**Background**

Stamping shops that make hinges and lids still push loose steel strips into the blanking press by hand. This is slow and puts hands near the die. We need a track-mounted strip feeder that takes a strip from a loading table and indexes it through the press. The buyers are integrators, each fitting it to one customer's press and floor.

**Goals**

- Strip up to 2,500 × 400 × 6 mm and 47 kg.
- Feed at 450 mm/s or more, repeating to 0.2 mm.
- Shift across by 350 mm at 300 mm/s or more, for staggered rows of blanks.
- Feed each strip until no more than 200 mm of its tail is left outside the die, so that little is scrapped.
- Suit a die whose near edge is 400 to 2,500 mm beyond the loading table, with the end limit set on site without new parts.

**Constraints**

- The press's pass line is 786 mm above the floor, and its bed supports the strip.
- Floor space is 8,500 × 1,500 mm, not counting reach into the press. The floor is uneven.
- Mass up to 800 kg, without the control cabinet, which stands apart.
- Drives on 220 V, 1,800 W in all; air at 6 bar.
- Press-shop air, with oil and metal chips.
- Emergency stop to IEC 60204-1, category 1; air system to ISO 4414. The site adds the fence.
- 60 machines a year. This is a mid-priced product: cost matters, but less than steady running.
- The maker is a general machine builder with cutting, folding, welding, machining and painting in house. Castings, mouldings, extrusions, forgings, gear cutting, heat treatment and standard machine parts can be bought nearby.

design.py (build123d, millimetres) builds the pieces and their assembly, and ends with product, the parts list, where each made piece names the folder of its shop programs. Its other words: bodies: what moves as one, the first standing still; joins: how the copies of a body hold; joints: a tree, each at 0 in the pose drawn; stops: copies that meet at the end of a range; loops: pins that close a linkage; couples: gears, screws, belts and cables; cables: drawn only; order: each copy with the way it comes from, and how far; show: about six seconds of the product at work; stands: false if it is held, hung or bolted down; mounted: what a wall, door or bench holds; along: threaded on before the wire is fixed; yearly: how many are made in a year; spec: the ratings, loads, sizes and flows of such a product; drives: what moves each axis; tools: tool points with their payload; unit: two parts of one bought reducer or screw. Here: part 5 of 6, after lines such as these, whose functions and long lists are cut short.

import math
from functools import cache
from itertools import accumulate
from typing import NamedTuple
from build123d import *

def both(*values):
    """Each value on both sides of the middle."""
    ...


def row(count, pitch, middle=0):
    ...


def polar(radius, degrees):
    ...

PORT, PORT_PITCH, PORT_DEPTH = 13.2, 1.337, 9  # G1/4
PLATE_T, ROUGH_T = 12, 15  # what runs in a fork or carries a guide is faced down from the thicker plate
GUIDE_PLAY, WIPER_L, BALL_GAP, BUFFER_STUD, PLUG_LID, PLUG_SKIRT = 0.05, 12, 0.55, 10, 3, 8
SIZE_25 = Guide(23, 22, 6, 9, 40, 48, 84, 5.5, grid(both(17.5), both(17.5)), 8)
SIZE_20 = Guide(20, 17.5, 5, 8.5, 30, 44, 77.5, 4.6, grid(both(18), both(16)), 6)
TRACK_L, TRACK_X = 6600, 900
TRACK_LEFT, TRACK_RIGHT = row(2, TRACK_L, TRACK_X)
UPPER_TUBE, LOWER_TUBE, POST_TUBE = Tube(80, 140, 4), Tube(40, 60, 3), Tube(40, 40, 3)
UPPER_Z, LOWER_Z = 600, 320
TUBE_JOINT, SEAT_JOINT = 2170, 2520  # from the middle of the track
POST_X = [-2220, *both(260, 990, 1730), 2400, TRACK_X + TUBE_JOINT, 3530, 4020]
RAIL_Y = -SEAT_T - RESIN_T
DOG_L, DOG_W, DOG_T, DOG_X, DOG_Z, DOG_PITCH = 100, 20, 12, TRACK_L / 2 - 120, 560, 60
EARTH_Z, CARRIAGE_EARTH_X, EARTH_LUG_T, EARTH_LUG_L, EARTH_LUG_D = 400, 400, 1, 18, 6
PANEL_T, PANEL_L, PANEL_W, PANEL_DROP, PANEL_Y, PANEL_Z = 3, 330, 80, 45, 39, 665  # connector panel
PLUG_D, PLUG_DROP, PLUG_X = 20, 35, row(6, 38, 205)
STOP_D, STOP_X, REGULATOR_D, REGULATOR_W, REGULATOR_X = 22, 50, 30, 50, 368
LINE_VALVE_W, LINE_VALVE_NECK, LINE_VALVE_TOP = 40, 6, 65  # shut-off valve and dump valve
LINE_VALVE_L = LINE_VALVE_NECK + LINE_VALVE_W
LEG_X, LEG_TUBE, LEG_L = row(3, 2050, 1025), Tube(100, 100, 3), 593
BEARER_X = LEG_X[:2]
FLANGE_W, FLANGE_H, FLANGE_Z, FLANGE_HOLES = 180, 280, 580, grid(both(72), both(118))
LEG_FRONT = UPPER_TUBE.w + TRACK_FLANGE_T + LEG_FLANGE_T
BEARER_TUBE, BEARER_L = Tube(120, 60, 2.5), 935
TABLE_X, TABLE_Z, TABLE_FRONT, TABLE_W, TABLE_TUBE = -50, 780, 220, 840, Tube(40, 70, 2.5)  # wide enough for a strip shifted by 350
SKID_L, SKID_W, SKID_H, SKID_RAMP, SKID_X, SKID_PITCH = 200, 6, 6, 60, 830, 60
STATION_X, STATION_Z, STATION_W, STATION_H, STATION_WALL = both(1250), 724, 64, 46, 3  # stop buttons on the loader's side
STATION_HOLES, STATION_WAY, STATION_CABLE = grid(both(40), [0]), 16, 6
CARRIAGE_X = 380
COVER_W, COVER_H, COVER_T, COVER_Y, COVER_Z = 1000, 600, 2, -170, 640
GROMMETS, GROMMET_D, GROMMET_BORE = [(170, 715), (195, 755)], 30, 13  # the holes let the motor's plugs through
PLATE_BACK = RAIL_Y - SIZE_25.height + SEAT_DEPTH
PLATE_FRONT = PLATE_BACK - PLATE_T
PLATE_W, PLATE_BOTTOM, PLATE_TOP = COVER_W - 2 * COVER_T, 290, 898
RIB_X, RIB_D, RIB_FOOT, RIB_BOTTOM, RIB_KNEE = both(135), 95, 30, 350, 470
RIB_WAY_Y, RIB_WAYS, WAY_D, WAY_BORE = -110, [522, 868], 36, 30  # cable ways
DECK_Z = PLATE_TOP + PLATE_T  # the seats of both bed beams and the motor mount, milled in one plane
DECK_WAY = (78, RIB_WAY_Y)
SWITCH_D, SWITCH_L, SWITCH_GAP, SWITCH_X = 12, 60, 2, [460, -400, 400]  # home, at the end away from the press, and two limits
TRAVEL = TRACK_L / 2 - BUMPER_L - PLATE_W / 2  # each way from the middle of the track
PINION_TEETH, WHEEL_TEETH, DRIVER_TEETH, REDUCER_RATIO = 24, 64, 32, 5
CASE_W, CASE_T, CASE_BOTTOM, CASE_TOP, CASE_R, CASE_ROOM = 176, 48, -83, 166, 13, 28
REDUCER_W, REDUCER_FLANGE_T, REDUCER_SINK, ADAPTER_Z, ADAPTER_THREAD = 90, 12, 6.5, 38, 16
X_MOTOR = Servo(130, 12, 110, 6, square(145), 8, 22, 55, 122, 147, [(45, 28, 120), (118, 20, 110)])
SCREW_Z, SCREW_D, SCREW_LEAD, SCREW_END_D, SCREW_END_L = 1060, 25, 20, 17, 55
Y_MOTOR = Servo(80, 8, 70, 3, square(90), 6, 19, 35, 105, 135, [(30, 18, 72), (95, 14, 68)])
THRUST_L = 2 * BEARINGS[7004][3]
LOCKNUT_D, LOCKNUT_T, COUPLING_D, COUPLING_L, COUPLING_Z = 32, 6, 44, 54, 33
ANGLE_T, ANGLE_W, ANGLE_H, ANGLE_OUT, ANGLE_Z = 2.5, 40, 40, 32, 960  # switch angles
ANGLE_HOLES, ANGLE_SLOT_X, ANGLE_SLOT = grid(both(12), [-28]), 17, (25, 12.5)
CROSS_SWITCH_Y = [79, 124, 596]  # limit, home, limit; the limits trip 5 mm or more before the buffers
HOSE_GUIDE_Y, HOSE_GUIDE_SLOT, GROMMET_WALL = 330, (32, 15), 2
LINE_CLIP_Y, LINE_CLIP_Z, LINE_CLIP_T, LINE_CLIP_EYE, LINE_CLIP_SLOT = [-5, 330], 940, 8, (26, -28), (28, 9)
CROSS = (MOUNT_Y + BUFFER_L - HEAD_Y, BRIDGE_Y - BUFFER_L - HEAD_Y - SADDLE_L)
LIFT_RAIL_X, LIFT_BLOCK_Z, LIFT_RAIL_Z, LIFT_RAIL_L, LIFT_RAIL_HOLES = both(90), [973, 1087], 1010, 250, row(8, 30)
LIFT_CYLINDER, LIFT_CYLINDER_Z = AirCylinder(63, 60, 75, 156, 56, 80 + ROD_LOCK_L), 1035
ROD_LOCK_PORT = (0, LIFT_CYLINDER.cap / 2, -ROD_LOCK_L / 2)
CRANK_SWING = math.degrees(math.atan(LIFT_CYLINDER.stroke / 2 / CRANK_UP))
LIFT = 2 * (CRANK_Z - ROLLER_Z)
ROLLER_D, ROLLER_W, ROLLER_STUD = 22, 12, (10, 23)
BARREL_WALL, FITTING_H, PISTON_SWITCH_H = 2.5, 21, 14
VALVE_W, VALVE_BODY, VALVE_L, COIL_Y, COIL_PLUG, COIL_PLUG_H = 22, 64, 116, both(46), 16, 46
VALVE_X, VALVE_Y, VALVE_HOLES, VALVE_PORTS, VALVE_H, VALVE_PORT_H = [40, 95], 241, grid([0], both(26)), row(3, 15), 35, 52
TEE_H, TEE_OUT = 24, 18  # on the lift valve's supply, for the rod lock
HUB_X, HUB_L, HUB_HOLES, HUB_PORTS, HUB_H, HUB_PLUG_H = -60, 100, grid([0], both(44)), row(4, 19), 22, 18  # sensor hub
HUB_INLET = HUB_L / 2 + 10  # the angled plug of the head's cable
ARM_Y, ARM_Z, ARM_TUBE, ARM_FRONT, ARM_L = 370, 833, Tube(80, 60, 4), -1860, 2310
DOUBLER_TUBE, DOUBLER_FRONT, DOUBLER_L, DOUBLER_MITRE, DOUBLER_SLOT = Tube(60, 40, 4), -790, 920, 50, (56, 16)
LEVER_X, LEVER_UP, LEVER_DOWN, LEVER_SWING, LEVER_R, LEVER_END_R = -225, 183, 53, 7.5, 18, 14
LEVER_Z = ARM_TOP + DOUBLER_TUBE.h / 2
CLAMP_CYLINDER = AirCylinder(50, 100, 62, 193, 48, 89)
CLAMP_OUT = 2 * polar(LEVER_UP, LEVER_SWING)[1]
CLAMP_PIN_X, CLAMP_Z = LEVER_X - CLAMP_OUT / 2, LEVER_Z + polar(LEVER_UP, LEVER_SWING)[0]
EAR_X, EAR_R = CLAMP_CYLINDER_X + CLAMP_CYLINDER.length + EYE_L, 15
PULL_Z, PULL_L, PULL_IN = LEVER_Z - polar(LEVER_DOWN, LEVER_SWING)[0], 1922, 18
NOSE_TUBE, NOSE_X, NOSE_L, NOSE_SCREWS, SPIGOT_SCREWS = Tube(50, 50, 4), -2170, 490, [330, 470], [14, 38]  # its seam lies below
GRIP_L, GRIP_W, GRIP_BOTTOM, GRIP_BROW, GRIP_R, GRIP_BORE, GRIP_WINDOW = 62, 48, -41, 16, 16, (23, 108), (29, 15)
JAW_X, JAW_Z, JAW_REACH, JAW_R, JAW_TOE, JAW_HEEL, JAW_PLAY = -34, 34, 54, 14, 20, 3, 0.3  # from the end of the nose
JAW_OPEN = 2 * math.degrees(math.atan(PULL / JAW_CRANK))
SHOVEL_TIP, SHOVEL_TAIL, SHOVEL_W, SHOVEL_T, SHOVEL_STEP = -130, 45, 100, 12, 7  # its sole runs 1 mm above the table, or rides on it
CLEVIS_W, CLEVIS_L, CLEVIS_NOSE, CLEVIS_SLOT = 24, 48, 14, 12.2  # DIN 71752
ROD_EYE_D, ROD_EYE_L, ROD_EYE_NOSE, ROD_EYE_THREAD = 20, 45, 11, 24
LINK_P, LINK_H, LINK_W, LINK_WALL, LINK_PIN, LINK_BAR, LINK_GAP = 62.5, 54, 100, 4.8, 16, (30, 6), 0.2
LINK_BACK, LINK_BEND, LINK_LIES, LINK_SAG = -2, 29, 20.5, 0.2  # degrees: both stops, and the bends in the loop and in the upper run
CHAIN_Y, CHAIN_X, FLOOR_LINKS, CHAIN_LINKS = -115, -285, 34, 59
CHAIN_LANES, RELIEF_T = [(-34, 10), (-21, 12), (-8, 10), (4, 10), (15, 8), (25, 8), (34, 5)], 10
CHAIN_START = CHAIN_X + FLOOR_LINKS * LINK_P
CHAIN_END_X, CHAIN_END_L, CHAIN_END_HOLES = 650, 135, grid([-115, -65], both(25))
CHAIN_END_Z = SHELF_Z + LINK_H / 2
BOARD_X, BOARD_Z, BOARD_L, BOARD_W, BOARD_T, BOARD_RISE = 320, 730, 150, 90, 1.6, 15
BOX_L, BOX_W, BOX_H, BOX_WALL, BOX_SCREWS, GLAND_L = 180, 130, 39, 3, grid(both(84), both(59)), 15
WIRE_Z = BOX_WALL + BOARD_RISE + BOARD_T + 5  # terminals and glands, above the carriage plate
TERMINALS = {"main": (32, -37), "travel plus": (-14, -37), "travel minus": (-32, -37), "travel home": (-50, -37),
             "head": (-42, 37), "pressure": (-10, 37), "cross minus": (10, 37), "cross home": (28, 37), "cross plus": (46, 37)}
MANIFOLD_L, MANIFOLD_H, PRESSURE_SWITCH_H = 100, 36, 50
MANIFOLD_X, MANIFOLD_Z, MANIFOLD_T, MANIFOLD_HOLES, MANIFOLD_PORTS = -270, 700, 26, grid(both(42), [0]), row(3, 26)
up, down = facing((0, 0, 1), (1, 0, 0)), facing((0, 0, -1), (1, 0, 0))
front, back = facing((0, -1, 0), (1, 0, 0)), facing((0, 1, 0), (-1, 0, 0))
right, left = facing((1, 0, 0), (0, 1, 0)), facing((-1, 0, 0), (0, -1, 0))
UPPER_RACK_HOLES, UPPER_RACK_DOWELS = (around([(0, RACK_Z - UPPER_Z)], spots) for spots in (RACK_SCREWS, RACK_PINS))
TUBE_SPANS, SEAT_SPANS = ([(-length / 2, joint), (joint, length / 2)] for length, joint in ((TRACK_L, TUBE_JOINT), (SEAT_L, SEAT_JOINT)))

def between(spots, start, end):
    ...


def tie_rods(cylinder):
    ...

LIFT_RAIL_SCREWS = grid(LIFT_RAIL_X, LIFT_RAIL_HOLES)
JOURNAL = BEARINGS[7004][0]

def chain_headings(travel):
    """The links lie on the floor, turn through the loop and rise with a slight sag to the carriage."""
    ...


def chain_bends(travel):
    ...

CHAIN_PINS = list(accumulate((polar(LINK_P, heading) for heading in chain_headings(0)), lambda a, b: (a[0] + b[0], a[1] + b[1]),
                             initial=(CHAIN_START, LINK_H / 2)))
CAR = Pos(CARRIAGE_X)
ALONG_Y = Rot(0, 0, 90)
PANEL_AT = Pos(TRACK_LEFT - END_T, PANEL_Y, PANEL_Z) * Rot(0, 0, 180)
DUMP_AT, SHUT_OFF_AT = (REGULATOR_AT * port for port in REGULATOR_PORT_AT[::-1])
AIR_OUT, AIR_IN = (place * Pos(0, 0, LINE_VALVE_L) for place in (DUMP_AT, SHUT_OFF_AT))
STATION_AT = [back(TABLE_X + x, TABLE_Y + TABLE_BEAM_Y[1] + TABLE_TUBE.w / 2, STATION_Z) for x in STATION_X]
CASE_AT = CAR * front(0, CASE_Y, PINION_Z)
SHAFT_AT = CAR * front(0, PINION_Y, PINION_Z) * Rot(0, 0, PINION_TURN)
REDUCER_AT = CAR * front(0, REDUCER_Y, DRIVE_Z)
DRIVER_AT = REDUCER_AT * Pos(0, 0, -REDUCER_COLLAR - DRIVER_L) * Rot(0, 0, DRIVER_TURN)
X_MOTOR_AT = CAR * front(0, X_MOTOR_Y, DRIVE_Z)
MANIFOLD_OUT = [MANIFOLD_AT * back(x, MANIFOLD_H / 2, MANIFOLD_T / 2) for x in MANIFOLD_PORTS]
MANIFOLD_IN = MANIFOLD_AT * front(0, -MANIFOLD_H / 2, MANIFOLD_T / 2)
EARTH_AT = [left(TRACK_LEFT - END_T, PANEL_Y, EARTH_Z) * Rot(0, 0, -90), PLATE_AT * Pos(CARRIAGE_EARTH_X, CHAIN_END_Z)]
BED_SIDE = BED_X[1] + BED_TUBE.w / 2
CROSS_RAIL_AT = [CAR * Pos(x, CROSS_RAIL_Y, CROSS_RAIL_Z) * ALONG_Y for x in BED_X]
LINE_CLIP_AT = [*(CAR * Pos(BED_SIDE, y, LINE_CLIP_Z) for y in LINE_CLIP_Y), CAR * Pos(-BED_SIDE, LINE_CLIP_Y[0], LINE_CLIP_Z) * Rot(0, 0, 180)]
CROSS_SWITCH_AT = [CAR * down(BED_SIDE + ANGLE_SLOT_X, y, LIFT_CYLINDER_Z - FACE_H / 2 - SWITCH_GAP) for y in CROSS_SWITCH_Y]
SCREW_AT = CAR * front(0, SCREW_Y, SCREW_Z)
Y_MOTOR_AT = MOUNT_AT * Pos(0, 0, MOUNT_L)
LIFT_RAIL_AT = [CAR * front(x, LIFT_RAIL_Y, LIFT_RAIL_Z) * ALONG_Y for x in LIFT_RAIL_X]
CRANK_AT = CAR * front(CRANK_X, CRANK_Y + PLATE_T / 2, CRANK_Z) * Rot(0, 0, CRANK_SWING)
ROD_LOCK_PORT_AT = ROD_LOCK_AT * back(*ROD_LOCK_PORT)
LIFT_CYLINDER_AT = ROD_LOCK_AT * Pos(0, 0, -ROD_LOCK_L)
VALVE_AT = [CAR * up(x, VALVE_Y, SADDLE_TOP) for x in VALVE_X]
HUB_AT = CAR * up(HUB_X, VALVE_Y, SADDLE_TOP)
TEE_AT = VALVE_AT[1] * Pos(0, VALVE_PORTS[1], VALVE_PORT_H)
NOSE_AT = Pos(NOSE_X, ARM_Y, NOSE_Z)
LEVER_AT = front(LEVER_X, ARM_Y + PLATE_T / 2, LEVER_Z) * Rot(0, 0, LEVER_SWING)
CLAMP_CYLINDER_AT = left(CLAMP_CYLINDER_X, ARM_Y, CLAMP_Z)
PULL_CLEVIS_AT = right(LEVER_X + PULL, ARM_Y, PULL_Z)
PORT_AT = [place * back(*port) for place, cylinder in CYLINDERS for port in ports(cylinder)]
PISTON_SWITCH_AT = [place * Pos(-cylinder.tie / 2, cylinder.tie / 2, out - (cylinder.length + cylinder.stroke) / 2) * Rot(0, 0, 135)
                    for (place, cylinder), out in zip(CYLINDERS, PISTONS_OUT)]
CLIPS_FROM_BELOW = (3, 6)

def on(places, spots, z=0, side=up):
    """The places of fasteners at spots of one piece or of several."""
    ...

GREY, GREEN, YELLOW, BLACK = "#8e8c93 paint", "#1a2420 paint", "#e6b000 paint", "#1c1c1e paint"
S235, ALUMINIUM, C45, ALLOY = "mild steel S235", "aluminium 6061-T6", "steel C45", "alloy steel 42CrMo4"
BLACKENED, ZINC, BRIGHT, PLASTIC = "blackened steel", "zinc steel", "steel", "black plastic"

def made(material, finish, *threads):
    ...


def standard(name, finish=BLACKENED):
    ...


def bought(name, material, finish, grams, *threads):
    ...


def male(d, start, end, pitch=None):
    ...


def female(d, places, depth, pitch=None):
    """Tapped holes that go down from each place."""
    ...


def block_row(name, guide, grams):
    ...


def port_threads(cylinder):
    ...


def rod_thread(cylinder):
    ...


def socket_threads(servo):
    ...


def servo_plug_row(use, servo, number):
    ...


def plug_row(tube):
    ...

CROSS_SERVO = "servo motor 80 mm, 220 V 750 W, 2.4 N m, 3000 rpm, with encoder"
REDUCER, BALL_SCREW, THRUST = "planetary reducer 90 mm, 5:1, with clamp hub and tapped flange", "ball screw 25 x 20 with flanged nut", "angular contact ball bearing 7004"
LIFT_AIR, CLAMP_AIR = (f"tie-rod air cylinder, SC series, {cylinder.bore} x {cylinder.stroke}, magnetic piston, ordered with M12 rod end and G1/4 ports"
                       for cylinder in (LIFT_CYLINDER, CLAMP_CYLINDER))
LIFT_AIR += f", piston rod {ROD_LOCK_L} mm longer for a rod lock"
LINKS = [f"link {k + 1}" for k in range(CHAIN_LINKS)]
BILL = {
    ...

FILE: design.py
    "Angle screw": (standard("ISO4762 M4x10"), {"carriage": 8}),
    "Line clip": (bought("screw-on clip for three 8 mm lines", "PA6", PLASTIC, 8), {"carriage": len(LINE_CLIP_AT)}),
    "Clip screw": (standard("ISO4762 M4x16"), {"carriage": len(LINE_CLIP_AT)}),
    "Motor mount": (made(ALUMINIUM, BLACK), {"carriage": 1}),
    "Mount screw": (standard("ISO4762 M8x55"), {"carriage": 4}),
    "Bearing cap": (made(C45, BLACKENED), {"carriage": 1}),
    "Cap screw": (standard("ISO4762 M5x16"), {"carriage": 4}),
    "Ball screw": (bought(BALL_SCREW, ALLOY, BRIGHT, 2700, male(JOURNAL, THRUST_L + LOCKNUT_T + 2, THRUST_L - 2, 1)), {"cross screw": 1}),
    "Thrust bearing inner": (bought(THRUST, "bearing steel 100Cr6", BRIGHT, 22), {"cross screw": 2}),
    "Thrust bearing outer": (bought(THRUST, "bearing steel 100Cr6", BRIGHT, 45), {"carriage": 2}),
    "Locknut": (bought("bearing locknut M20x1 with locking insert", C45, BLACKENED, 19, *female(JOURNAL, [down()], LOCKNUT_T, 1)), {"cross screw": 1}),
    "Coupling": (bought("disc coupling with clamp hubs, 44 x 54, bores 17 and 19", ALUMINIUM, "aluminium", 170), {"cross screw": 1}),
    "Cross motor": (bought(CROSS_SERVO, "aluminium A380", BLACK, 2100, *socket_threads(Y_MOTOR)), {"carriage": 1}),
    "Cross rotor": (bought(CROSS_SERVO, C45, BRIGHT, 700), {"cross screw": 1}),
    "Cross motor screw": (standard("ISO4762 M6x20"), {"carriage": 4}),
    "Cross power plug": (servo_plug_row("motor", Y_MOTOR, 0), {"carriage": 1}),
    "Cross encoder plug": (servo_plug_row("encoder", Y_MOTOR, 1), {"carriage": 1}),
    "Tail bearing inner": (standard("BEARING 6004", BRIGHT), {"cross screw": 1}),
    "Tail bearing outer": (standard("BEARING 6004", BRIGHT), {"carriage": 1}),
    "Tail circlip": (bought("circlip DIN 471, 20", "spring steel", BLACKENED, 1.3) | {"flexible": True}, {"cross screw": 1}),
    "Tail bridge": (made(ALUMINIUM, "aluminium"), {"carriage": 1}),
    "Bridge screw": (standard("ISO4762 M8x60"), {"carriage": 2}),
    "Bridge dowel": (standard("ISO2338 6x60", BRIGHT), {"carriage": 2}),
    "Front buffer": (bought("polyurethane bumper 50 x 30, 95 Shore A, on an M10 stud", "TPU", "black rubber", 110, male(10, 0, -BUFFER_STUD)), {"carriage": 1}),
    "Buffer": (bought("rubber bumper 25 x 30 on an M6 stud", "rubber", "black rubber", 25, male(6, 0, -BUFFER_STUD)), {"carriage": 1}),
    "Saddle": (made(S235, YELLOW), {"head": 1}),
    "Head plate": (made(S235, YELLOW), {"head": 1}),
    "Head dowel": (standard("ISO2338 8x20", BRIGHT), {"head": 3}),
    "Head screw": (standard("ISO4762 M10x30"), {"head": 2}),
    "Head gusset": (made(S235, YELLOW), {"head": 1}),
    "Gusset screw": (standard("ISO4762 M6x30"), {"head": 2}),
    "Head cheek": (made(S235, YELLOW), {"head": 1}),
    "Cheek screw": (standard("ISO4762 M8x25"), {"head": 2}),
    "Saddle screw": (standard("ISO4762 M6x25"), {"head": 4}),
    "Pivot block": (made(S235, YELLOW), {"head": 1}),
    "Pivot screw": (standard("ISO4762 M8x25"), {"head": 2}),
    "Cross block": (block_row("linear guide block size 20", SIZE_20, 300), {"head": 4}),
    "Cross block screw": (standard("ISO4762 M5x16"), {"head": 16}),
    "Ball nut": (bought(BALL_SCREW, ALLOY, BRIGHT, 650), {"head": 1}),
    "Nut screw": (standard("ISO4762 M6x40"), {"head": 4}),
    "Flange nut": (standard("ISO4032 M6"), {"head": 4}),
    "Lift block": (block_row("linear guide block size 25", SIZE_25, 510), {"head": 4}),
    "Lift block screw": (standard("ISO4762 M6x25"), {"head": 16}),
    "Cylinder flange": (made(S235, BLACKENED), {"head": 1}),
    "Cylinder flange screw": (standard("ISO4762 M8x25"), {"head": 4}),
    "Cylinder screw": (standard("ISO4762 M8x100"), {"head": 4}),
    "Rod lock": (bought("spring-applied rod lock for a 63 mm cylinder with 20 mm rod, holds 1400 N, opens at 3 bar, with G1/4 port and through holes", "aluminium A380", BLACK, 1300,
                        *female(PORT, [back(*ROD_LOCK_PORT)], PORT_DEPTH + 1, PORT_PITCH)), {"head": 1}),
    "Lift cylinder": (bought(LIFT_AIR, "aluminium A380", BLACK, 1000, *port_threads(LIFT_CYLINDER),
                             *female(8, on(Pos(), tie_rods(LIFT_CYLINDER)), ADAPTER_THREAD)), {"head": 1}),
    "Lift barrel": (bought(LIFT_AIR, ALUMINIUM, "#5a554e paint", 130), {"head": 1}),
    "Lift piston": (bought(LIFT_AIR, C45, "chrome", 700, rod_thread(LIFT_CYLINDER)), {"lift piston": 1}),
    "Lift fork": (made(C45, BLACKENED, *female(12, [down(0, 0, -CLEVIS_L)], CLEVIS_L / 2)), {"lift piston": 1}),
    "Bell crank": (made(ALLOY, BLACKENED), {"crank": 1}),
    "Crank washer": (standard("ISO7089 M12", ZINC), {"head": 1}),
    "Cam follower": (bought("cam follower KR22", "bearing steel 100Cr6", BRIGHT, 45, male(10, -ROLLER_STUD[1], 1 - PLATE_T, 1)), {"crank": 1}),
    "Follower nut": (standard("ISO4035 M10x1", ZINC), {"crank": 1}),
    "Valve": (bought("bistable 5/2 solenoid valve G1/4, two coils 24 V 3 W, with fittings and silencers", "aluminium A380", BLACK, 300), {"head": 1}),
    "Lift valve": (bought("bistable 5/2 solenoid valve G1/4, two coils 24 V 3 W, with fittings, silencers and a supply tee for 8 mm hose with a 6 mm branch", "aluminium A380", BLACK, 312),
                   {"head": 1}),
    "Valve screw": (standard("ISO4762 M4x45"), {"head": 4}),
    "Sensor hub": (bought("sensor junction box, 4 x M12, 24 V, with an angled M12 plug for its cable", "PA6", PLASTIC, 120), {"head": 1}),
    "Hub screw": (standard("ISO4762 M4x30"), {"head": 2}),
    "Lift plate": (made(S235, YELLOW), {"arm": 1}),
    "Lift rail": (bought(f"profile rail size 25 x {LIFT_RAIL_L}", C45, BRIGHT, 780), {"arm": 2}),
    "Lift rail screw": (standard("ISO4762 M6x25"), {"arm": len(LIFT_RAIL_SCREWS)}),
    "Yoke": (made(C45, BLACKENED), {"arm": 1}),
    "Yoke screw": (standard("ISO4762 M6x16"), {"arm": 2}),
    "Outrigger": (made(S235, YELLOW), {"arm": 1}),
    "Root plate": (made(S235, YELLOW), {"arm": 1}),
    "Root shim": (made("stainless steel 430", "stainless steel"), {"arm": 2}),
    "Root screw": (standard("ISO4762 M12x70"), {"arm": 4}),
    "Root dowel": (standard("ISO2338 12x30", BRIGHT), {"arm": 2}),
    "Arm": (made(S235, YELLOW), {"arm": 1}),
    "Arm cap": (made(S235, YELLOW), {"arm": 1}),
    "Arm plug": (plug_row(ARM_TUBE), {"arm": 1}),
    "Root pad": (made(S235, YELLOW), {"arm": 1}),
    "Root cheek": (made(S235, YELLOW), {"arm": 2}),
    "Doubler": (made(S235, YELLOW), {"arm": 1}),
    "Doubler plug": (plug_row(DOUBLER_TUBE), {"arm": 1}),
    "Strap": (made(S235, YELLOW), {"arm": 1}),
    "Wedge cheek": (made(S235, YELLOW), {"arm": 2}),
    "Wedge roof": (made(S235, YELLOW), {"arm": 1}),
    "Clamp cylinder": (bought(CLAMP_AIR, "aluminium A380", BLACK, 800, *port_threads(CLAMP_CYLINDER)), {"clamp cylinder": 1}),
    "Clamp barrel": (bought(CLAMP_AIR, ALUMINIUM, "aluminium", 150), {"clamp cylinder": 1}),
    "Clamp piston": (bought(CLAMP_AIR, C45, "chrome", 580, rod_thread(CLAMP_CYLINDER)), {"clamp piston": 1}),
    "Piston switch": (bought("reed sensor 24 V with tie-rod clip", "PA6", PLASTIC, 8), {"head": 1, "clamp cylinder": 1}),
    "Lever": (made(S235, BLACKENED), {"lever": 1}),
    "Pivot sleeve": (made(C45, BLACKENED), {"arm": 2}),
    "Bush": (bought("plain bearing bush 12 x 16 x 12", "phosphor bronze", "bronze", 8), {"crank": 2, "lever": 3, "arm": 2}),
    "Clevis": (bought("clevis DIN 71752, 12 x 24", C45, BLACKENED, 120, *female(12, [down(0, 0, -CLEVIS_L)], CLEVIS_L / 2)), {"pull rod": 1, "clamp piston": 1}),
    "Rod nut": (standard("ISO4035 M12", ZINC), [("lift piston", 1), ("pull rod", 1), ("clamp piston", 1), ("pull rod", 1)]),
    "Pull rod": (standard(f"ROD M12x{PULL_L}", ZINC), {"pull rod": 1}),
    "Rod eye": (made(C45, BLACKENED, *female(12, [up(0, 0, ROD_EYE_L)], ROD_EYE_THREAD)), {"pull rod": 1}),
    "Long pin": (made(ALLOY, BRIGHT), {"arm": 1, "jaws": 2}),
    "Middle pin": (made(ALLOY, BRIGHT), {"head": 1, "arm": 1}),
    "Short pin": (made(ALLOY, BRIGHT), {"crank": 1, "pull rod": 1, "clamp piston": 1}),
    "Pin clip": (standard("DIN6799 9"), [("arm", 1), ("jaws", 2), ("head", 1), ("arm", 1), ("crank", 1), ("pull rod", 1), ("clamp piston", 1)]),
    "Nose": (made(S235, ZINC), {"arm": 1}),
    "Nose bar": (made(S235, ZINC), {"arm": 1}),
    "Nose screw": (standard("ISO7380 M8x16"), {"arm": 2}),
    "Nose dowel": (standard("ISO2338 8x18", BRIGHT), {"arm": 2}),
    "Gripper body": (made(C45, BLACKENED), {"arm": 1}),
    "Spigot screw": (standard("ISO7380 M6x12"), {"arm": 2}),
    "Shovel": (made("wear steel 450 HB", BLACKENED), {"arm": 1}),
    "Shovel screw": (standard("ISO10642 M6x20"), {"arm": 4}),
    "Jaw": (made(C45, BLACKENED), {"jaws": 2}),
    "Grip pad": (made("tool steel O1", BLACKENED), {"jaws": 1}),
    "Pad screw": (standard("ISO10642 M5x16"), {"jaws": 2}),
}
RIDES = {name: [body for body, count in dict.items(counts) for _ in range(count)] if isinstance(counts, dict) else [body for body, count in counts for _ in range(count)]
         for name, (_, counts) in BILL.items()}


def copies(*names):
    """A piece's name stands for all of its copies, and (name, numbers) for some."""
    chosen = (name if isinstance(name, tuple) else (name, *range(1, len(RIDES[name]) + 1)) for name in names)
    return [f"{name}-{number}" for name, *numbers in chosen for number in numbers]


def pairs(how, first, second):
    """Joins copy to copy in their order; a shorter list is spread evenly over the longer."""
    first, second = copies(first), copies(second)
    count = max(len(first), len(second))
    return [[first[k * len(first) // count], second[k * len(second) // count], how] for k in range(count)]


def crossed(how, first, second):
    return [[a, b, how] for a in copies(first) for b in copies(second)]


# ================================================================ Order of assembly
ABOVE, BELOW, FRONT, REAR, RIGHT, LEFT = [0, 0, 1], [0, 0, -1], [0, -1, 0], [0, 1, 0], [1, 0, 0], [-1, 0, 0]


def heading(place):
    return list(Plane(place).x_dir)


def first(*names):
    return {"put": copies(*names)}


def put(way, travel, *names):
    return {"put": copies(*names), "from": way, "travel": travel}


def group(name, *steps):
    return {"group": name, "steps": list(steps)}


def fit(way, travel, name):
    return {"put": [f"@{name}"], "from": way, "travel": travel}


def pinned(pin, number, way, clip_number):
    return [put(way, 100, (pin, number)), put(BELOW if clip_number - 1 in CLIPS_FROM_BELOW else ABOVE, 40, ("Pin clip", clip_number))]


ORDER = [
    group("stand", first(("Foot", 1, 2)), put(ABOVE, 50, ("Leg", 1, 2)), put(ABOVE, 50, "Bearer"), put(FRONT, 50, ("Leg flange", 1, 2)), put(ABOVE, 50, "Table beam"),
          put(ABOVE, 100, "Table tie"), put(ABOVE, 50, "Table top"), put(ABOVE, 50, "Skid", "Fence bracket")),
    group("end leg", first(("Foot", 3)), put(ABOVE, 50, ("Leg", 3)), put(FRONT, 50, ("Leg flange", 3)), put(ABOVE, 100, "Leg plug")),
    first("Levelling foot"), put(ABOVE, 120, "Levelling nut"), fit(ABOVE, 120, "stand"), fit(ABOVE, 120, "end leg"), put(ABOVE, 90, "Foot nut"), put(REAR, 30, "Bearer plug"),
    group("track", first("Lower beam"), put(RIGHT, 50, "Lower beam extension"), put(ABOVE, 50, "Post"), put(ABOVE, 50, "Upper beam"), put(ABOVE, 50, "Upper beam extension"),
          put(REAR, 50, "Post gusset"), put(FRONT, 50, "Upper seat", "Lower seat"), put(FRONT, 50, "Upper seat extension", "Lower seat extension"),
          put(LEFT, 50, ("End plate", 1)), put(RIGHT, 50, ("End plate", 2)), put(REAR, 50, "Track flange"), put(LEFT, 50, "Connector panel")),
    fit(FRONT, 200, "track"), put(FRONT, 30, "Flange washer"), put(FRONT, 50, "Flange bolt"),
    put(ABOVE, 100, "Fence"), put(FRONT, 30, "Fence washer"), put(FRONT, 40, "Fence bolt"),
    {"put": copies("Rail bed", "Rack bed"), "in_place": "poured"}, put(FRONT, 50, "Travel rail"), put(FRONT, 50, "Travel rail screw"),
    put(FRONT, 50, "Rack"), put(FRONT, 50, "Rack screw"), put(FRONT, 50, "Rack dowel"),
    put(FRONT, 50, "Switch dog"), put(FRONT, 40, "Dog screw"), put(RIGHT, TRACK_RIGHT, "Travel block"),
    put(ABOVE, 50, "Panel socket", ("Stop button", 1)), put(BELOW, 50, "Socket nut", "Button nut"),
    group("air unit", first("Filter regulator"), put(FRONT, 30, "Dump valve"), put(REAR, 30, "Shut-off valve"), put(FRONT, 30, ("Fitting", 3)), put(REAR, 30, ("Fitting", 4))),
    fit(BELOW, 80, "air unit"), put(ABOVE, 60, "Regulator nut"),
    put(REAR, 30, "Stop station"), put(REAR, 60, "Station screw"), put(REAR, 50, ("Stop button", 2, 3)),
    put(LEFT, 20, ("Earth lug", 1)), put(LEFT, 30, ("Earth screw", 1)),

    group("carriage frame", first("Carriage plate"), put(FRONT, 50, "Rib", ("Lug", 3)), put(ABOVE, 50, "Deck"), put(REAR, 350, "Gusset", ("Lug", 1, 2)),
          put(ABOVE, 30, "Deck dowel"), put(ABOVE, 50, "Bed beam"), *(put(BELOW, 40, ("Bed screw", *numbers)) for numbers in ((1, 5), (2, 3, 4), (6, 7, 8)))),
    fit(FRONT, 900, "carriage frame"), put(FRONT, 30, "Travel block screw"), put(RIGHT, 30, ("Bumper", 1)), put(LEFT, 30, ("Bumper", 2)),
    put(LEFT, 30, ("Way grommet", 1, 2)), put(RIGHT, 30, ("Way grommet", 3, 4)), put(ABOVE, 30, ("Way grommet", 5)),
    put(FRONT, 20, ("Earth lug", 2)), put(FRONT, 30, ("Earth screw", 2)),
    group("reducer", first("Reducer", "Reducer output", "Reducer input"), put(REAR, 60, "Drive gear"),
          put(heading(DRIVER_AT), 20, "Set screw"), put(REAR, 70, "Gear case"), put(REAR, 60, "Reducer screw")),
    group("gearbox", first("Mesh plate"), put(FRONT, 30, "Pinion bearing inner", "Pinion bearing outer"), put(FRONT, 30, "Case dowel"), put(REAR, 130, "Pinion shaft"),
          put(heading(SHAFT_AT), 20, "Key"), put(FRONT, 60, "Gear wheel"), put(FRONT, 30, "Wheel circlip"),
          put(FRONT, 30, "Wheel bearing inner", "Wheel bearing outer"), fit(FRONT, 70, "reducer"), put(FRONT, 80, "Case screw")),
    fit(FRONT, 200, "gearbox"), put(FRONT, 20, "Mesh washer"), put(FRONT, 50, "Mesh screw"),
    group("jack", first("Jack screw"), put(ABOVE, 50, "Jack nut")), fit(BELOW, 40, "jack"), put(REAR, 60, "Pinion guard"), put(REAR, 60, "Guard screw"),
    put(FRONT, 80, ("Proximity switch", 1, 2, 3)), put(FRONT, 30, ("Switch nut", 1, 2, 3)),
    put(FRONT, 50, "Board box"), put(FRONT, 50, "Standoff"), put(FRONT, 50, "Junction board"), put(FRONT, 40, "Board screw"), put(FRONT, 20, "Box lid"), put(FRONT, 20, "Lid screw"),
    group("manifold", first("Manifold"), put(BELOW, 30, ("Fitting", 5)), put(ABOVE, 30, ("Fitting", 1)), put(ABOVE, 30, ("Fitting", 2)), put(ABOVE, 30, "Pressure switch")),
    fit(FRONT, 50, "manifold"), put(FRONT, 50, "Manifold screw"),

    put(FRONT, 20, ("Bed plug", 1, 2)),
    put(ABOVE, 30, "Cross rail"), put(ABOVE, 30, "Cross rail screw"),
    put(RIGHT, 30, "Switch angle"), put(RIGHT, 30, ("Angle screw", *range(1, 7))), put(LEFT, 30, "Hose guide"), put(LEFT, 30, ("Angle screw", 7, 8)),
    put(ABOVE, 20, "Oval grommet"), put(RIGHT, 30, ("Line clip", 1, 2)), put(RIGHT, 30, ("Clip screw", 1, 2)), put(LEFT, 30, ("Line clip", 3)), put(LEFT, 30, ("Clip screw", 3)),
    put(ABOVE, 80, ("Proximity switch", 4, 5, 6)), put(ABOVE, 40, ("Switch nut", 4, 5, 6)), put(BELOW, 50, ("Switch nut", 7, 8, 9)),

    group("screw", first("Ball screw", "Ball nut"), put(FRONT, 80, "Bearing cap"), put(FRONT, 70, ("Thrust bearing inner", 1), ("Thrust bearing outer", 1)),
          put(FRONT, 60, ("Thrust bearing inner", 2), ("Thrust bearing outer", 2)), put(FRONT, 50, "Locknut"), put(FRONT, 80, "Motor mount"),
          put(REAR, 16.5, ("Cap screw", 1, 3)), put(REAR, 16.5, ("Cap screw", 2, 4)), put(REAR, 20, "Front buffer"), put(FRONT, 80, "Coupling")),
    fit(ABOVE, 200, "screw"), put(ABOVE, 70, "Mount screw"),
    group("lift slide", first("Lift plate"), put(REAR, 50, "Outrigger"), put(REAR, 50, "Root plate"), put(FRONT, 30, "Lift rail"),
          put(FRONT, 30, "Lift rail screw"), put(REAR, 30, "Yoke"), put(REAR, 30, "Yoke screw"), put(ABOVE, 250, "Lift block")),
    group("crank", first("Bell crank"), put(FRONT, 30, ("Bush", 1, 2)), put(FRONT, 40, "Cam follower"), put(REAR, 30, "Follower nut")),
    group("lift cylinder", first("Lift cylinder", "Lift barrel", "Lift piston"), put(LEFT, 200, "Rod lock"), put(LEFT, 130, "Cylinder flange"), put(LEFT, 120, "Cylinder screw"),
          put(LEFT, 40, ("Rod nut", 1)), put(LEFT, 40, "Lift fork"), put(ABOVE, 30, ("Throttle", 1, 2), ("Fitting", 6))),
    group("head", first("Saddle"), put(ABOVE, 30, "Head dowel"), put(ABOVE, 100, "Head plate"), put(BELOW, 100, "Head screw"),
          put(ABOVE, 120, "Head gusset"), put(BELOW, 40, ("Saddle screw", 1, 2)), put(FRONT, 40, "Gusset screw"),
          put(RIGHT, 50, "Head cheek"), put(RIGHT, 40, "Cheek screw", ("Saddle screw", 3, 4)),
          put(BELOW, 50, "Cross block"), put(ABOVE, 30, "Cross block screw"), fit(BELOW, 300, "lift slide"), put(FRONT, 40, "Lift block screw"),
          {"put": ["@crank"], "path": [[27, 0, 0], [0, 0, -180]]}, put(BELOW, 100, "Pivot block"), put(ABOVE, 40, "Pivot screw"),
          put(BELOW, 60, "Crank washer"), *pinned("Middle pin", 1, REAR, 4),
          fit(RIGHT, 200, "lift cylinder"), put(RIGHT, 40, "Cylinder flange screw"), *pinned("Short pin", 1, REAR, 6)),
    fit(REAR, 760, "head"), put(REAR, 80, "Nut screw"), put(FRONT, 12, "Flange nut"),
    put(ABOVE, 50, "Valve", "Lift valve", "Sensor hub"), put(ABOVE, 60, "Valve screw", "Hub screw"),
    group("bridge", first("Tail bridge"), put(REAR, 30, "Tail bearing inner", "Tail bearing outer"), put(FRONT, 20, "Buffer")),
    fit(REAR, 80, "bridge"), put(ABOVE, 80, "Bridge screw"), put(ABOVE, 80, "Bridge dowel"), put(REAR, 20, "Tail circlip", ("Bed plug", 3, 4)),

    group("lever", first("Lever"), put(FRONT, 30, ("Bush", 3, 4, 5))),
    group("pull rod", first("Pull rod"), put(RIGHT, 40, ("Rod nut", 2)), put(RIGHT, 40, ("Clevis", 1)), put(LEFT, 40, ("Rod nut", 4)), put(LEFT, 40, "Rod eye")),
    group("gripper", first("Gripper body"), put(FRONT, 30, ("Bush", 6)), put(REAR, 30, ("Bush", 7)), put(BELOW, 30, "Shovel"), put(BELOW, 30, "Shovel screw")),
    group("jaws", first("Grip pad"), put(ABOVE, 20, "Jaw"), put(BELOW, 30, "Pad screw")),
    group("clamp cylinder", first("Clamp cylinder", "Clamp barrel", "Clamp piston"), put(LEFT, 40, ("Rod nut", 3)), put(LEFT, 40, ("Clevis", 2)),
          put(ABOVE, 30, ("Throttle", 3, 4))),
    group("nose", first("Nose"), put(RIGHT, 200, "Nose bar")),
    group("arm", first("Arm"), put(LEFT, 20, "Arm cap"), put(FRONT, 50, ("Root cheek", 1)), put(REAR, 50, ("Root cheek", 2)),
          put(ABOVE, 50, "Root pad", "Doubler"), put(ABOVE, 60, "Strap"), put(ABOVE, 50, "Wedge roof"), put(FRONT, 50, ("Wedge cheek", 1)),
          put(REAR, 50, ("Wedge cheek", 2)), put(RIGHT, 20, "Arm plug", "Doubler plug"), put(ABOVE, 40, "Root dowel"), put(ABOVE, 30, "Root shim"),
          put(FRONT, 40, ("Pivot sleeve", 1)), put(REAR, 40, ("Pivot sleeve", 2)), fit(heading(LEVER_AT * ALONG_Y), 250, "lever"), *pinned("Long pin", 1, FRONT, 1),
          fit(LEFT, 1700, "pull rod"), *pinned("Short pin", 2, FRONT, 7), fit(LEFT, 500, "nose"), put(ABOVE, 30, "Nose screw", "Nose dowel"),
          fit(LEFT, 120, "gripper"), put(ABOVE, 30, "Spigot screw"), fit(ABOVE, 120, "jaws"),
          *pinned("Long pin", 2, FRONT, 2), *pinned("Long pin", 3, FRONT, 3),
          fit(ABOVE, 100, "clamp cylinder"), *pinned("Middle pin", 2, FRONT, 5), *pinned("Short pin", 3, FRONT, 8)),
    {"put": ["@arm"], "path": [[0, 0, -13], [-2200, 0, 0]]}, {"put": copies("Root screw"), "path": [[0, 0, 92], [50, 0, 0], [0, 0, 300]]},
    *(put(heading(place), 30, ("Piston switch", k + 1)) for k, place in enumerate(PISTON_SWITCH_AT)),

    put(FRONT, 130, "Chain shelf"), put(FRONT, 30, "Shelf screw"), put(ABOVE, 80, "Chain end"), put(ABOVE, 60, "Chain end screw"), put(BELOW, 50, "Chain end nut"),
    put(ABOVE, 60, "Chain floor run"),
    # The links are snapped together on the bench and laid in as one length
    *({"put": copies(("Chain link", *range(start, CHAIN_LINKS + 1, 2))), "in_place": "threaded"} for start in (1, 2)),
    put(FRONT, 80, "Travel motor", "Travel rotor"), put(FRONT, 40, "Travel motor screw"),
    put(FRONT, 60, "Cross motor", "Cross rotor"), put(FRONT, 30, "Cross motor screw"),
    group("cover", first("Cover"), put(REAR, 20, "Clinch nut")),
    fit(FRONT, 400, "cover"), put(LEFT, 20, ("Cover screw", 1, 2, 3)), put(RIGHT, 20, ("Cover screw", 4, 5, 6)), put(FRONT, 30, "Grommet"),
    put(ABOVE, 100, ("Collar", 1)), put(BELOW, 100, ("Collar", 2)), put(FRONT, 20, "Collar screw"),
    put(RIGHT, 20, "Travel power plug", "Travel encoder plug", "Cross power plug", "Cross encoder plug"),
]

LONG_POSTS, LONG_DOWELS = sum(x <= TRACK_X + TUBE_JOINT for x in POST_X), len(between(UPPER_RACK_DOWELS, *SEAT_SPANS[0]))


def track_welds(beam, seat):
    beam_end, seat_end = f"{beam} extension", f"{seat} extension"
    seams = [(beam, beam_end), (seat, seat_end), (seat, beam), (seat, beam_end), (seat_end, beam_end), (("End plate", 1), beam), (("End plate", 2), beam_end),
             (("Post", *range(1, LONG_POSTS + 1)), beam), (("Post", *range(LONG_POSTS, len(POST_X) + 1)), beam_end)]
    return [join for seam in seams for join in pairs("weld", *seam)]


JOINS = [
    # MAG fillet welds; the table's sheets are stitched on from below with 309L wire, and the skids TIG-welded at their ends
    *pairs("weld", "Leg", "Foot"), *pairs("weld", "Bearer", ("Leg", 1, 2)), *pairs("weld", "Leg flange", "Leg"), *pairs("weld", ("Leg flange", 1, 2), "Bearer"),
    *crossed("weld", "Table beam", "Bearer"), *crossed("weld", "Table tie", "Table beam"), *crossed("weld", "Table top", "Table beam"),
    *pairs("weld", ("Table top", 1, 2, 2, 3), "Fence bracket"), *pairs("weld", "Skid", ("Table top", 3)), *pairs("weld", "Nose bar", "Nose"),
    *(join for beam, seat in (("Upper beam", "Upper seat"), ("Lower beam", "Lower seat")) for join in track_welds(beam, seat)),
    *pairs("weld", ("Track flange", 1, 2, 3), "Upper beam"), *pairs("weld", ("Track flange", 3), "Upper beam extension"),
    *pairs("weld", "Connector panel", ("End plate", 1)),
    # Each post's gusset is welded along both sides, and the flare over its nose is filled flush with the tube's rear wall
    *pairs("weld", "Post gusset", "Post"), *pairs("weld", ("Post gusset", *range(1, LONG_POSTS + 1)), "Upper beam"),
    *pairs("weld", ("Post gusset", *range(LONG_POSTS, len(POST_X) + 1)), "Upper beam extension"),
    *pairs("glue", ("Rail bed", 1), "Lower seat"), *pairs("glue", ("Rail bed", 2), "Upper seat"), *pairs("glue", "Rack bed", "Upper seat"),
    *(join for name in ("Rib", "Deck", "Gusset", "Lug") for join in pairs("weld", name, "Carriage plate")), *pairs("weld", "Rib", "Deck"), *pairs("weld", "Gusset", "Deck"),
    *pairs("weld", "Outrigger", "Lift plate"), *pairs("weld", "Root plate", "Outrigger"),
    *(join for name in ("Arm cap", "Root pad", "Root cheek", "Doubler", "Strap") for join in pairs("weld", name, "Arm")), *pairs("weld", "Strap", "Doubler"),
    *pairs("weld", "Wedge cheek", "Doubler"), *pairs("weld", "Wedge cheek", "Wedge roof"),
    *pairs("press", ("Rack dowel", *range(1, LONG_DOWELS + 1)), "Upper seat"),
    *pairs("press", ("Rack dowel", *range(LONG_DOWELS + 1, len(UPPER_RACK_DOWELS) + 1)), "Upper seat extension"),
    *pairs("press", "Case dowel", "Mesh plate"), *pairs("press", "Root dowel", "Root pad"),
    *pairs("press", "Nose dowel", "Nose bar"), *pairs("press", "Clinch nut", "Cover"),
    *pairs("press", "Deck dowel", "Deck"), *pairs("press", "Bridge dowel", "Bed beam"), *pairs("press", "Head dowel", "Saddle"), *pairs("press", "Gear wheel", "Pinion shaft"),
    *pairs("press", "Pinion bearing outer", "Mesh plate"), *pairs("press", "Pinion bearing inner", "Pinion shaft"), *pairs("press", "Wheel bearing inner", "Pinion shaft"),
    *pairs("press", "Tail bearing outer", "Tail bridge"), *pairs("press", "Pivot sleeve", "Doubler"), *pairs("press", ("Bush", 1, 2), "Bell crank"), *pairs("press", ("Bush", 3, 4, 5), "Lever"),
    *pairs("press", ("Bush", 6, 7), "Gripper body"),
    *(join for name in ("Bearer", "Arm", "Doubler") for join in pairs("press", f"{name} plug", name)), *pairs("press", "Leg plug", ("Leg", 3)),
    *pairs("press", "Bed plug", ("Bed beam", 1, 2, 1, 2)),
    *pairs("clamp", "Coupling", "Ball screw"), *pairs("clamp", "Coupling", "Cross rotor"), *pairs("clamp", "Reducer input", "Travel rotor"),
    *pairs("clamp", ("Piston switch", 1), "Lift cylinder"), *pairs("clamp", ("Piston switch", 2), "Clamp cylinder"),
]


# ================================================================ Cables and hoses where they run under the cover
# The cabinet stands apart: 380 V three-phase, isolator, no-volt contactor, and for each motor a breaker and a driver with overload trip.
# From it to the six sockets at the track's left end:
#   220 V from the travel driver, 6 A rated and 18 A peak -> socket 1 -> 4 x 1.5 mm2 -> travel motor
#   220 V from the cross driver, 4.5 A rated and 13.5 A peak -> socket 2 -> 4 x 1 mm2 -> cross motor
#   24 V 2 A, inputs and valve outputs of the controller -> socket 3 -> 16 x 0.5 mm2 -> junction board, with a self-resetting 2 A fuse
#   5 V 0.2 A from each driver -> sockets 4 and 5 -> screened pairs -> travel and cross encoders
#   24 V 0.5 A from the safety relay -> socket 6 -> 4 x 0.5 mm2 -> both contacts of all three stop buttons in series; 2 x 0.5 mm2 -> dump valve
# The board feeds six proximity sensors (a home and two limits on each servo axis), the pressure switch and, by the head's cable and
# the sensor hub, both piston switches and the four valve coils (24 V 3 W, on two Y leads, each with a flyback diode).
# A stop button cuts all four drives (IEC 60204-1, category 1). The safety relay at once takes the 24 V from the valve outputs and the dump valve,
# which vents both cylinders and the rod lock: the jaws go slack, and the lock's springs hold the arm. The drivers brake at peak torque, travel within 15 mm, and
# lose their torque after 0.2 s; without power their dynamic brakes short the windings. Level axes need no holding brake.
# Earth: one core of each motor cable, and 6 mm2 from the cabinet to a bare screw on the track and on to another on the carriage.
# Air at 6 bar: lockable shut-off valve -> filter regulator -> soft-start and dump valve -> 10 mm hose -> manifold -> two 8 mm hoses -> valves
# -> two 8 mm hoses and two throttles to each cylinder; a tee on the lift valve's supply feeds the rod lock. Nothing traps air behind the shut-off valve, which vents when it is shut (ISO 4414).
HOSE, LEAD = "#2f6fd0 plastic", "black rubber"  # the earth wire runs in a black sleeve
AIR_LANE, X_POWER_LANE, Y_POWER_LANE, MAIN_LANE, X_ENCODER_LANE, Y_ENCODER_LANE, EARTH_LANE = (CHAIN_Y + y for y, _ in CHAIN_LANES)
LOW_WAY, HIGH_WAY = RIB_WAYS
GUIDE_X, GUIDE_LANES = -BED_SIDE - ANGLE_SLOT_X, row(3, 8.2, HOSE_GUIDE_Y)
CLIP_X, UNDER_LID = BED_SIDE + LINE_CLIP_EYE[0], LINE_CLIP_Z + LINE_CLIP_EYE[1]
FLOOR_WAY = [(-1600, 110), (-900, 70), (CHAIN_X - 200, 0)]  # place along the floor, and distance behind the chain


def cable(d, finish, *points):
    return {"d": d, "finish": finish, "through": [[body, list(place), list(Vector(way).normalized())] for body, place, way in points]}


def car(x, y, z, way, body="carriage"):
    return body, (CARRIAGE_X + x, y, z), way


def mouth(body, place, height, inward=False):
    """The end of a line, on top of a fitting or plug."""
    return body, (place * Pos(0, 0, height)).position, Plane(place).z_dir * (-1 if inward else 1)


def through_chain(lane):
    middles = [((a + c) / 2, lane, (b + d) / 2) for (a, b), (c, d) in zip(CHAIN_PINS, CHAIN_PINS[1:])]
    ways = [(polar(1, heading)[0], 0, polar(1, heading)[1]) for heading in chain_headings(0)]
    return [("frame", (CHAIN_X - LINK_H, lane, LINK_H / 2), RIGHT), ("frame", (CHAIN_START - LINK_P / 2, lane, LINK_H / 2), RIGHT),
            *zip(LINKS, middles, ways), car(CHAIN_END_X - LINK_P / 2, lane, CHAIN_END_Z, LEFT), car(PLATE_W / 2 - 20, lane, CHAIN_END_Z, LEFT)]


def from_above(start, d, lane):
    """Down to the floor, along it and through the chain."""
    x, y, z = start
    return [("frame", (x, y, z), BELOW), ("frame", (x, y, 200), BELOW), ("frame", (x + 220, lane + 170, d / 2), RIGHT),
            *(("frame", (x, lane + aside, d / 2), RIGHT) for x, aside in FLOOR_WAY), *through_chain(lane)]


def from_socket(number, d, lane):
    return from_above(PANEL_AT.position + (-PLUG_X[-number], 0, -PLUG_DROP), d, lane)


def terminal(name):
    """Straight through its gland, toward the board's nearer edge."""
    u, v = TERMINALS[name]
    return [car(BOARD_X + u, PLATE_FRONT - WIRE_Z, BOARD_Z + math.copysign(out, v), BELOW if v > 0 else ABOVE) for out in (BOX_W / 2 + GLAND_L, abs(v) + 5)]


def to_socket(start, offset):
    """Under the panel, from a place on it to the safety relay's socket."""
    end = mouth("frame", PANEL_AT * down(PLUG_X[0], offset), PLUG_DROP, inward=True)
    return [start, ("frame", ((start[1].X + end[1].X) / 2, PANEL_Y + 3 * offset, PANEL_Z - 100), (end[1].X - start[1].X, 0, 0)), end]


def station(number, x, way):
    """A place on the line through a stop station's glands."""
    return "frame", (STATION_AT[number] * Pos(-x, STATION_WAY, STATION_H / 2)).position, way


def from_button(number, side):
    """Out of a stop station to the left or the right."""
    first = (STATION_AT[number] * Pos(-side * STOP_D / 2, STATION_WAY / 2, STATION_H / 2)).position
    return [("frame", first, (side, 0, 1)), *(station(number, side * x, (side, 0, 0)) for x in (STATION_W / 2 - STATION_WALL, STATION_W / 2 + GLAND_L))]


def backward(*points):
    return [(body, place, -Vector(way)) for body, place, way in points[::-1]]


def across(y, z):
    """Through both ribs, from left to right."""
    return [car(x, y, z, RIGHT) for x in both(RIB_X[1] + PLATE_T)]


def over_case(y):
    """Through both ribs, above the gear case and below the cross motor's cables."""
    return [car(RIB_X[0] - PLATE_T, y, HIGH_WAY, RIGHT), car(CASE_W / 2 - 15, y, HIGH_WAY, RIGHT), car(RIB_X[1], y, HIGH_WAY - 8, RIGHT)]


def motor_plug(place, servo, number):
    z, _, reach = servo.plugs[number]
    return mouth("carriage", place * right(0, 0, z), reach, inward=True)


def to_cross_motor(number, lane, y):
    """Up inside the cover, and through the rib and the deck."""
    plug, x, z = motor_plug(Y_MOTOR_AT, Y_MOTOR, number), 420 + 20 * number, HIGH_WAY + 6
    return [car(x, lane, 600, ABOVE), car(x, y, z - 90, ABOVE), car(320, y, z, LEFT), car(RIB_X[1] - 5, y, z, LEFT),
            car(DECK_WAY[0], y, DECK_Z, ABOVE), car(110, (y + plug[1].Y) / 2, SCREW_Z - 50, ABOVE), plug]


def to_head(lane, apex, end):
    """Along the left bed beam, up through the guide and in a loop over to the head; it clears the raised lift plate at the cross slide's far end."""
    x, y = GUIDE_X - 9 * lane, GUIDE_LANES[lane]
    return [car(x, PLATE_BACK + 20, UNDER_LID, REAR), car(x, y - 40, UNDER_LID, REAR), car(GUIDE_X, y, ANGLE_Z - 5, ABOVE), car(GUIDE_X - 12, y + 12, apex - 110, ABOVE),
            car((GUIDE_X + end[1].X - CARRIAGE_X) / 2, (y + end[1].Y) / 2 - 40, apex, RIGHT, "head"), end]


def valve_port(valve, port, inward=False):
    return mouth("head", VALVE_AT[valve] * Pos(0, VALVE_PORTS[port]), VALVE_PORT_H, inward)


def hub_port(port):
    return mouth("head", HUB_AT * Pos(0, HUB_PORTS[port]), HUB_H + HUB_PLUG_H)


def arch(start, apex, end):
    middle = (Vector(start[1]) + Vector(end[1])) / 2
    way = Vector(end[1]) - Vector(start[1])
    return [start, ("head", (middle.X, middle.Y, apex), (way.X, way.Y, 0)), end]


EARTH_ENDS = [(place * Pos(EARTH_LUG_L, 0, (EARTH_LUG_D + EARTH_LUG_T) / 2)).position for place in EARTH_AT]
SWITCH_TAIL = -DOG_T - SWITCH_GAP - SWITCH_L
CABLES = [
    cable(12, LEAD, *from_socket(1, 12, X_POWER_LANE), car(290, X_POWER_LANE, 545, (-1, 0, 0.3)), car(GROMMETS[0][0], -116, 650, ABOVE), car(GROMMETS[0][0], COVER_Y + 5, GROMMETS[0][1], FRONT),
          car(GROMMETS[0][0] + 5, COVER_Y - 40, GROMMETS[0][1] - 5, (0.2, -1, -0.1)), car(180, -256, 745, (0, -0.3, 1)), motor_plug(X_MOTOR_AT, X_MOTOR, 0)),
    cable(10, LEAD, *from_socket(2, 10, Y_POWER_LANE), *to_cross_motor(0, Y_POWER_LANE, RIB_WAY_Y + 5)),
    cable(10, LEAD, *from_socket(3, 10, MAIN_LANE), *terminal("main")),
    cable(8, LEAD, *from_socket(4, 8, X_ENCODER_LANE), car(330, -105, 545, (-1, 0, 0.4)), car(GROMMETS[1][0], -115, 680, ABOVE), car(GROMMETS[1][0], COVER_Y + 5, GROMMETS[1][1], FRONT),
          car(GROMMETS[1][0] + 5, COVER_Y - 60, GROMMETS[1][1], FRONT), car(195, -315, 775, (-0.5, -1, 0.3)), motor_plug(X_MOTOR_AT, X_MOTOR, 1)),
    cable(8, LEAD, *from_socket(5, 8, Y_ENCODER_LANE), *to_cross_motor(1, Y_ENCODER_LANE, RIB_WAY_Y - 6)),
    cable(STATION_CABLE, LEAD, *to_socket(mouth("frame", PANEL_AT * down(STOP_X, 5), PLUG_DROP), 5)),
    cable(4, LEAD, mouth("frame", DUMP_AT * back(0, 0, LINE_VALVE_L - LINE_VALVE_W / 2), LINE_VALVE_TOP),
          ("frame", (PANEL_AT * Pos(REGULATOR_X - 50, 65, 75)).position, RIGHT),
          *to_socket(("frame", (PANEL_AT * Pos(PLUG_X[3], 65, -20)).position, BELOW), 0)),
    cable(STATION_CABLE, LEAD, *from_button(1, -1), *backward(*from_button(0, 1))),
    cable(STATION_CABLE, LEAD, *from_button(0, -1), *(("frame", (TABLE_X + STATION_X[0] - 90, y, z), way) for y, z, way in ((1065, 705, BELOW), (1010, 685, FRONT))),
          *(("frame", (BEARER_X[0] - BEARER_TUBE.w / 2 - 10, y, z), way) for y, z, way in ((500, 690, FRONT), (230, 690, FRONT), (150, 650, (0, -1, -1)))),
          ("frame", (LEG_X[0] - FLANGE_W, LEG_FRONT + 10, UPPER_Z), LEFT), ("frame", (TRACK_LEFT, UPPER_TUBE.w + 12, UPPER_Z - 20), LEFT),
          ("frame", (PANEL_AT * Pos(STOP_X - 15, -25, -95)).position, (-1, -1, 0)), mouth("frame", PANEL_AT * down(STOP_X, -5), PLUG_DROP, inward=True)),
    cable(10, HOSE, mouth("frame", AIR_OUT, FITTING_H), ("frame", AIR_OUT.position + (10, -130, -250), BELOW), ("frame", (-2480, -230, 5), RIGHT), ("frame", (-2240, -180, 5), (1, 0.4, 0)),
          ("frame", (-1500, -35, 135), RIGHT), ("frame", (-1110, -50, 45), (1, -0.1, -0.25)), ("frame", (-760, -115, 5), (1, -0.15, 0)), ("frame", (FLOOR_WAY[-1][0], AIR_LANE, 5), RIGHT),
          *through_chain(AIR_LANE),
          *backward(*across(RIB_WAY_Y + 3, LOW_WAY - 7)), car(MANIFOLD_X, -80, 610, ABOVE), mouth("carriage", MANIFOLD_IN, FITTING_H, inward=True)),
    cable(4, LEAD, car(SWITCH_X[1], SWITCH_TAIL, DOG_Z, FRONT), car(SWITCH_X[1] + 40, RIB_WAY_Y - 8, DOG_Z - 10, RIGHT), *across(RIB_WAY_Y + 2, LOW_WAY + 8), *terminal("travel minus")),
    *(cable(4, LEAD, car(x, SWITCH_TAIL, DOG_Z, FRONT), car(x - 30, y, DOG_Z + 20, (-1, 0, 0.5)), *terminal(name))
      for x, y, name in zip(SWITCH_X[::2], (-100, -95), ("travel home", "travel plus"))),
    cable(4, LEAD, mouth("carriage", MANIFOLD_OUT[2], PRESSURE_SWITCH_H), *over_case(RIB_WAY_Y + 8), car(270, -90, 860, (1, 0, -0.2)), *terminal("pressure")),
    *(cable(4, LEAD, mouth("carriage", place, SWITCH_L), car(CLIP_X + 6 * (k - 1), y - 18, UNDER_LID - 6, FRONT),
            *(car(CLIP_X + 6 * (k - 1), clip_y, UNDER_LID, FRONT) for clip_y in LINE_CLIP_Y[::-1] if clip_y < y),
            car(265 + 12 * k, PLATE_BACK, PLATE_TOP + 8, (0.5, -1, 0)),
            *terminal(name))
      for k, (place, y, name) in enumerate(zip(CROSS_SWITCH_AT, CROSS_SWITCH_Y, ("cross minus", "cross home", "cross plus")))),
    cable(8, LEAD, *backward(*over_case(RIB_WAY_Y - 2), *terminal("head")), car(GUIDE_X, -82, 898, (0, 1, 0.8)),
          *to_head(0, 1215, mouth("head", HUB_AT * Pos(0, HUB_INLET), HUB_H + HUB_PLUG_H, inward=True))),
    *(cable(8, HOSE, mouth("carriage", MANIFOLD_OUT[k], FITTING_H), car(MANIFOLD_X + MANIFOLD_PORTS[k] + 35, -100, 850, ABOVE), *to_head(2 - k, apex, end))
      for k, (apex, end) in enumerate([(1220, valve_port(0, 1, inward=True)), (1245, mouth("head", TEE_AT, TEE_H, inward=True))])),
    *(cable(8, HOSE, *arch(valve_port(1, port), apex, mouth("head", PORT_AT[k], FITTING_H, inward=True))) for k, port, apex in ((0, 0, 1290), (1, 2, 1270))),
    cable(6, HOSE, *arch(mouth("head", TEE_AT * right(0, 0, TEE_H / 2), TEE_OUT), 1200, mouth("head", ROD_LOCK_PORT_AT, FITTING_H, inward=True))),
    *(cable(8, HOSE, *arch(valve_port(0, port), apex, mouth("clamp cylinder", PORT_AT[k], FITTING_H, inward=True))) for k, port, apex in ((2, 0, 1315), (3, 2, 1290))),
    *(cable(4, LEAD, *arch(hub_port(port), apex, mouth("head", valve * Pos(0, y), COIL_PLUG_H - 2, inward=True)))
      for port, valve, apex in zip((0, 3), VALVE_AT, (1095, 1110)) for y in COIL_Y),
    *(cable(4, LEAD, *arch(hub_port(1 + k), apex, mouth(body, place * right(0, 2, 0), PISTON_SWITCH_H, inward=True)))
      for k, (place, body, apex) in enumerate(zip(PISTON_SWITCH_AT, ("head", "clamp cylinder"), (1140, 1160)))),
    cable(5, LEAD, *from_above(EARTH_ENDS[0], 5, EARTH_LANE), ("carriage", EARTH_ENDS[1], LEFT)),
]

def joint(name, kind, on_body, moves, place, axis, span=None, **more):
    return {"name": name, "type": kind, "on": on_body, "moves": moves, "at": list(place.position), "axis": axis, **({"range": list(span)} if span else {}), **more}


TRAVEL_RANGE = row(2, 2 * TRAVEL, TRACK_X - CARRIAGE_X)
SPUR_RATIO = WHEEL_TEETH / DRIVER_TEETH
TRAVEL_SPEED, CROSS_SPEED = 500, 333
LOOSE_LINKS = (22, 55)


def travelled(start, end):
    steps = round(abs(end - start) / LINK_P)
    places = [start + (end - start) * (k + 1) / steps for k in range(steps)]
    bent = lambda x: {name: round(now - drawn, 4) for k, (name, now, drawn) in enumerate(zip(LINKS, chain_bends(x), chain_bends(0))) if k not in LOOSE_LINKS}
    return [{"move": {"travel": x, **bent(x)}, "seconds": LINK_P / TRAVEL_SPEED, "steady": True} for x in places]


def moved(seconds, **places):
    return {"move": places, "seconds": seconds}


STRIP_TAIL = SKID_X + 70  # where the loader lays it, on the skids and against the fence
PICK = STRIP_TAIL - (NOSE_X - GRIP_L)  # the shovel's step meets it
READY = PICK - SHOVEL_TIP - GRIP_L + 20
FEEDS, ROWS = (5 * LINK_P, 2 * LINK_P), (200, 100)  # the first feed clears the skids; the blanks lie staggered across the strip
# The jaws drop the scrap and go back raised, over the next strip; they take its tail, and feed and cross with it at the pass line.
SHOW = [moved(0.25, clamp=JAW_OPEN), moved(0.35, lift=LIFT), *travelled(0, READY), moved(0.35, lift=0), *travelled(READY, PICK), moved(0.25, clamp=0)]
for start, feed, cross in zip(accumulate(FEEDS, lambda place, feed: place - feed, initial=PICK), FEEDS, ROWS):
    SHOW += [*travelled(start, start - feed), moved(0.7, cross=cross)]

product = {
    "name": "Rail-mounted strip feeder for a blanking press",
    "yearly": 60,
    "pieces": {name: spec if "bought" in spec else {"folder": name.lower().replace(" ", "_"), **spec} for name, (spec, _) in BILL.items()},
    "bodies": {body: [f"{name}-{k + 1}" for name, rides in RIDES.items() for k, ride in enumerate(rides) if ride == body]
               for body in dict.fromkeys(body for rides in RIDES.values() for body in rides)},
    "joins": JOINS,
    "joints": [
        joint("travel", "slide", "frame", "carriage", CAR * front(0, RAIL_Y, UPPER_Z), RIGHT, TRAVEL_RANGE),
        joint("pinion", "hinge", "carriage", "pinion", CASE_AT, REAR),
        joint("reducer shaft", "hinge", "carriage", "reducer shaft", REDUCER_AT, REAR),
        joint("travel rotor", "hinge", "carriage", "travel rotor", X_MOTOR_AT, REAR),
        joint("cross", "slide", "carriage", "head", CROSS_RAIL_AT[0], REAR, CROSS),
        joint("cross screw", "hinge", "carriage", "cross screw", SCREW_AT, REAR),
        joint("lift", "slide", "head", "arm", LIFT_RAIL_AT[0], ABOVE, (0, LIFT)),
        joint("crank", "hinge", "head", "crank", CRANK_AT, REAR, (0, 2 * CRANK_SWING)),
        joint("lift piston", "slide", "head", "lift piston", LIFT_CYLINDER_AT, RIGHT, (0, LIFT_CYLINDER.stroke)),
        joint("clamp", "hinge", "arm", "jaws", NOSE_AT * Pos(JAW_X, 0, JAW_Z), REAR, (0, JAW_OPEN)),
        joint("lever", "hinge", "arm", "lever", Pos(LEVER_X, ARM_Y, LEVER_Z), REAR, (0, 2 * LEVER_SWING)),
        joint("pull rod", "hinge", "lever", "pull rod", PULL_CLEVIS_AT, REAR, (-2 * LEVER_SWING - 1, 1)),
        joint("clamp cylinder", "hinge", "arm", "clamp cylinder", Pos(EAR_X, ARM_Y, CLAMP_Z), REAR, (-0.1, 0.5)),
        joint("clamp piston", "slide", "clamp cylinder", "clamp piston", CLAMP_CYLINDER_AT, RIGHT, (0, CLAMP_OUT)),
        *(joint(name, "hinge", before, name, Pos(x, CHAIN_Y, z), FRONT, (LINK_BACK - bend, LINK_BEND - bend), limp=True)
          for name, before, (x, z), bend in zip(LINKS, ["frame", *LINKS], CHAIN_PINS, chain_bends(0))),
    ],
    "stops": [
        *({"joint": "travel", "at": end, "between": [f"Lug-{k + 1}", f"Bumper-{k + 1}"]} for k, end in enumerate(TRAVEL_RANGE)),
        {"joint": "cross", "at": CROSS[0], "between": ["Head plate-1", "Front buffer-1"]},
        {"joint": "cross", "at": CROSS[1], "between": ["Saddle-1", "Buffer-1"]},
        *({"joint": "lift", "at": end, "between": ["Lift piston-1", "Lift cylinder-1"]} for end in (0, LIFT)),
        {"joint": "clamp", "at": 0, "between": ["Grip pad-1", "Shovel-1"]},
        {"joint": "clamp", "at": JAW_OPEN, "between": ["Clamp piston-1", "Clamp cylinder-1"]},
    ],
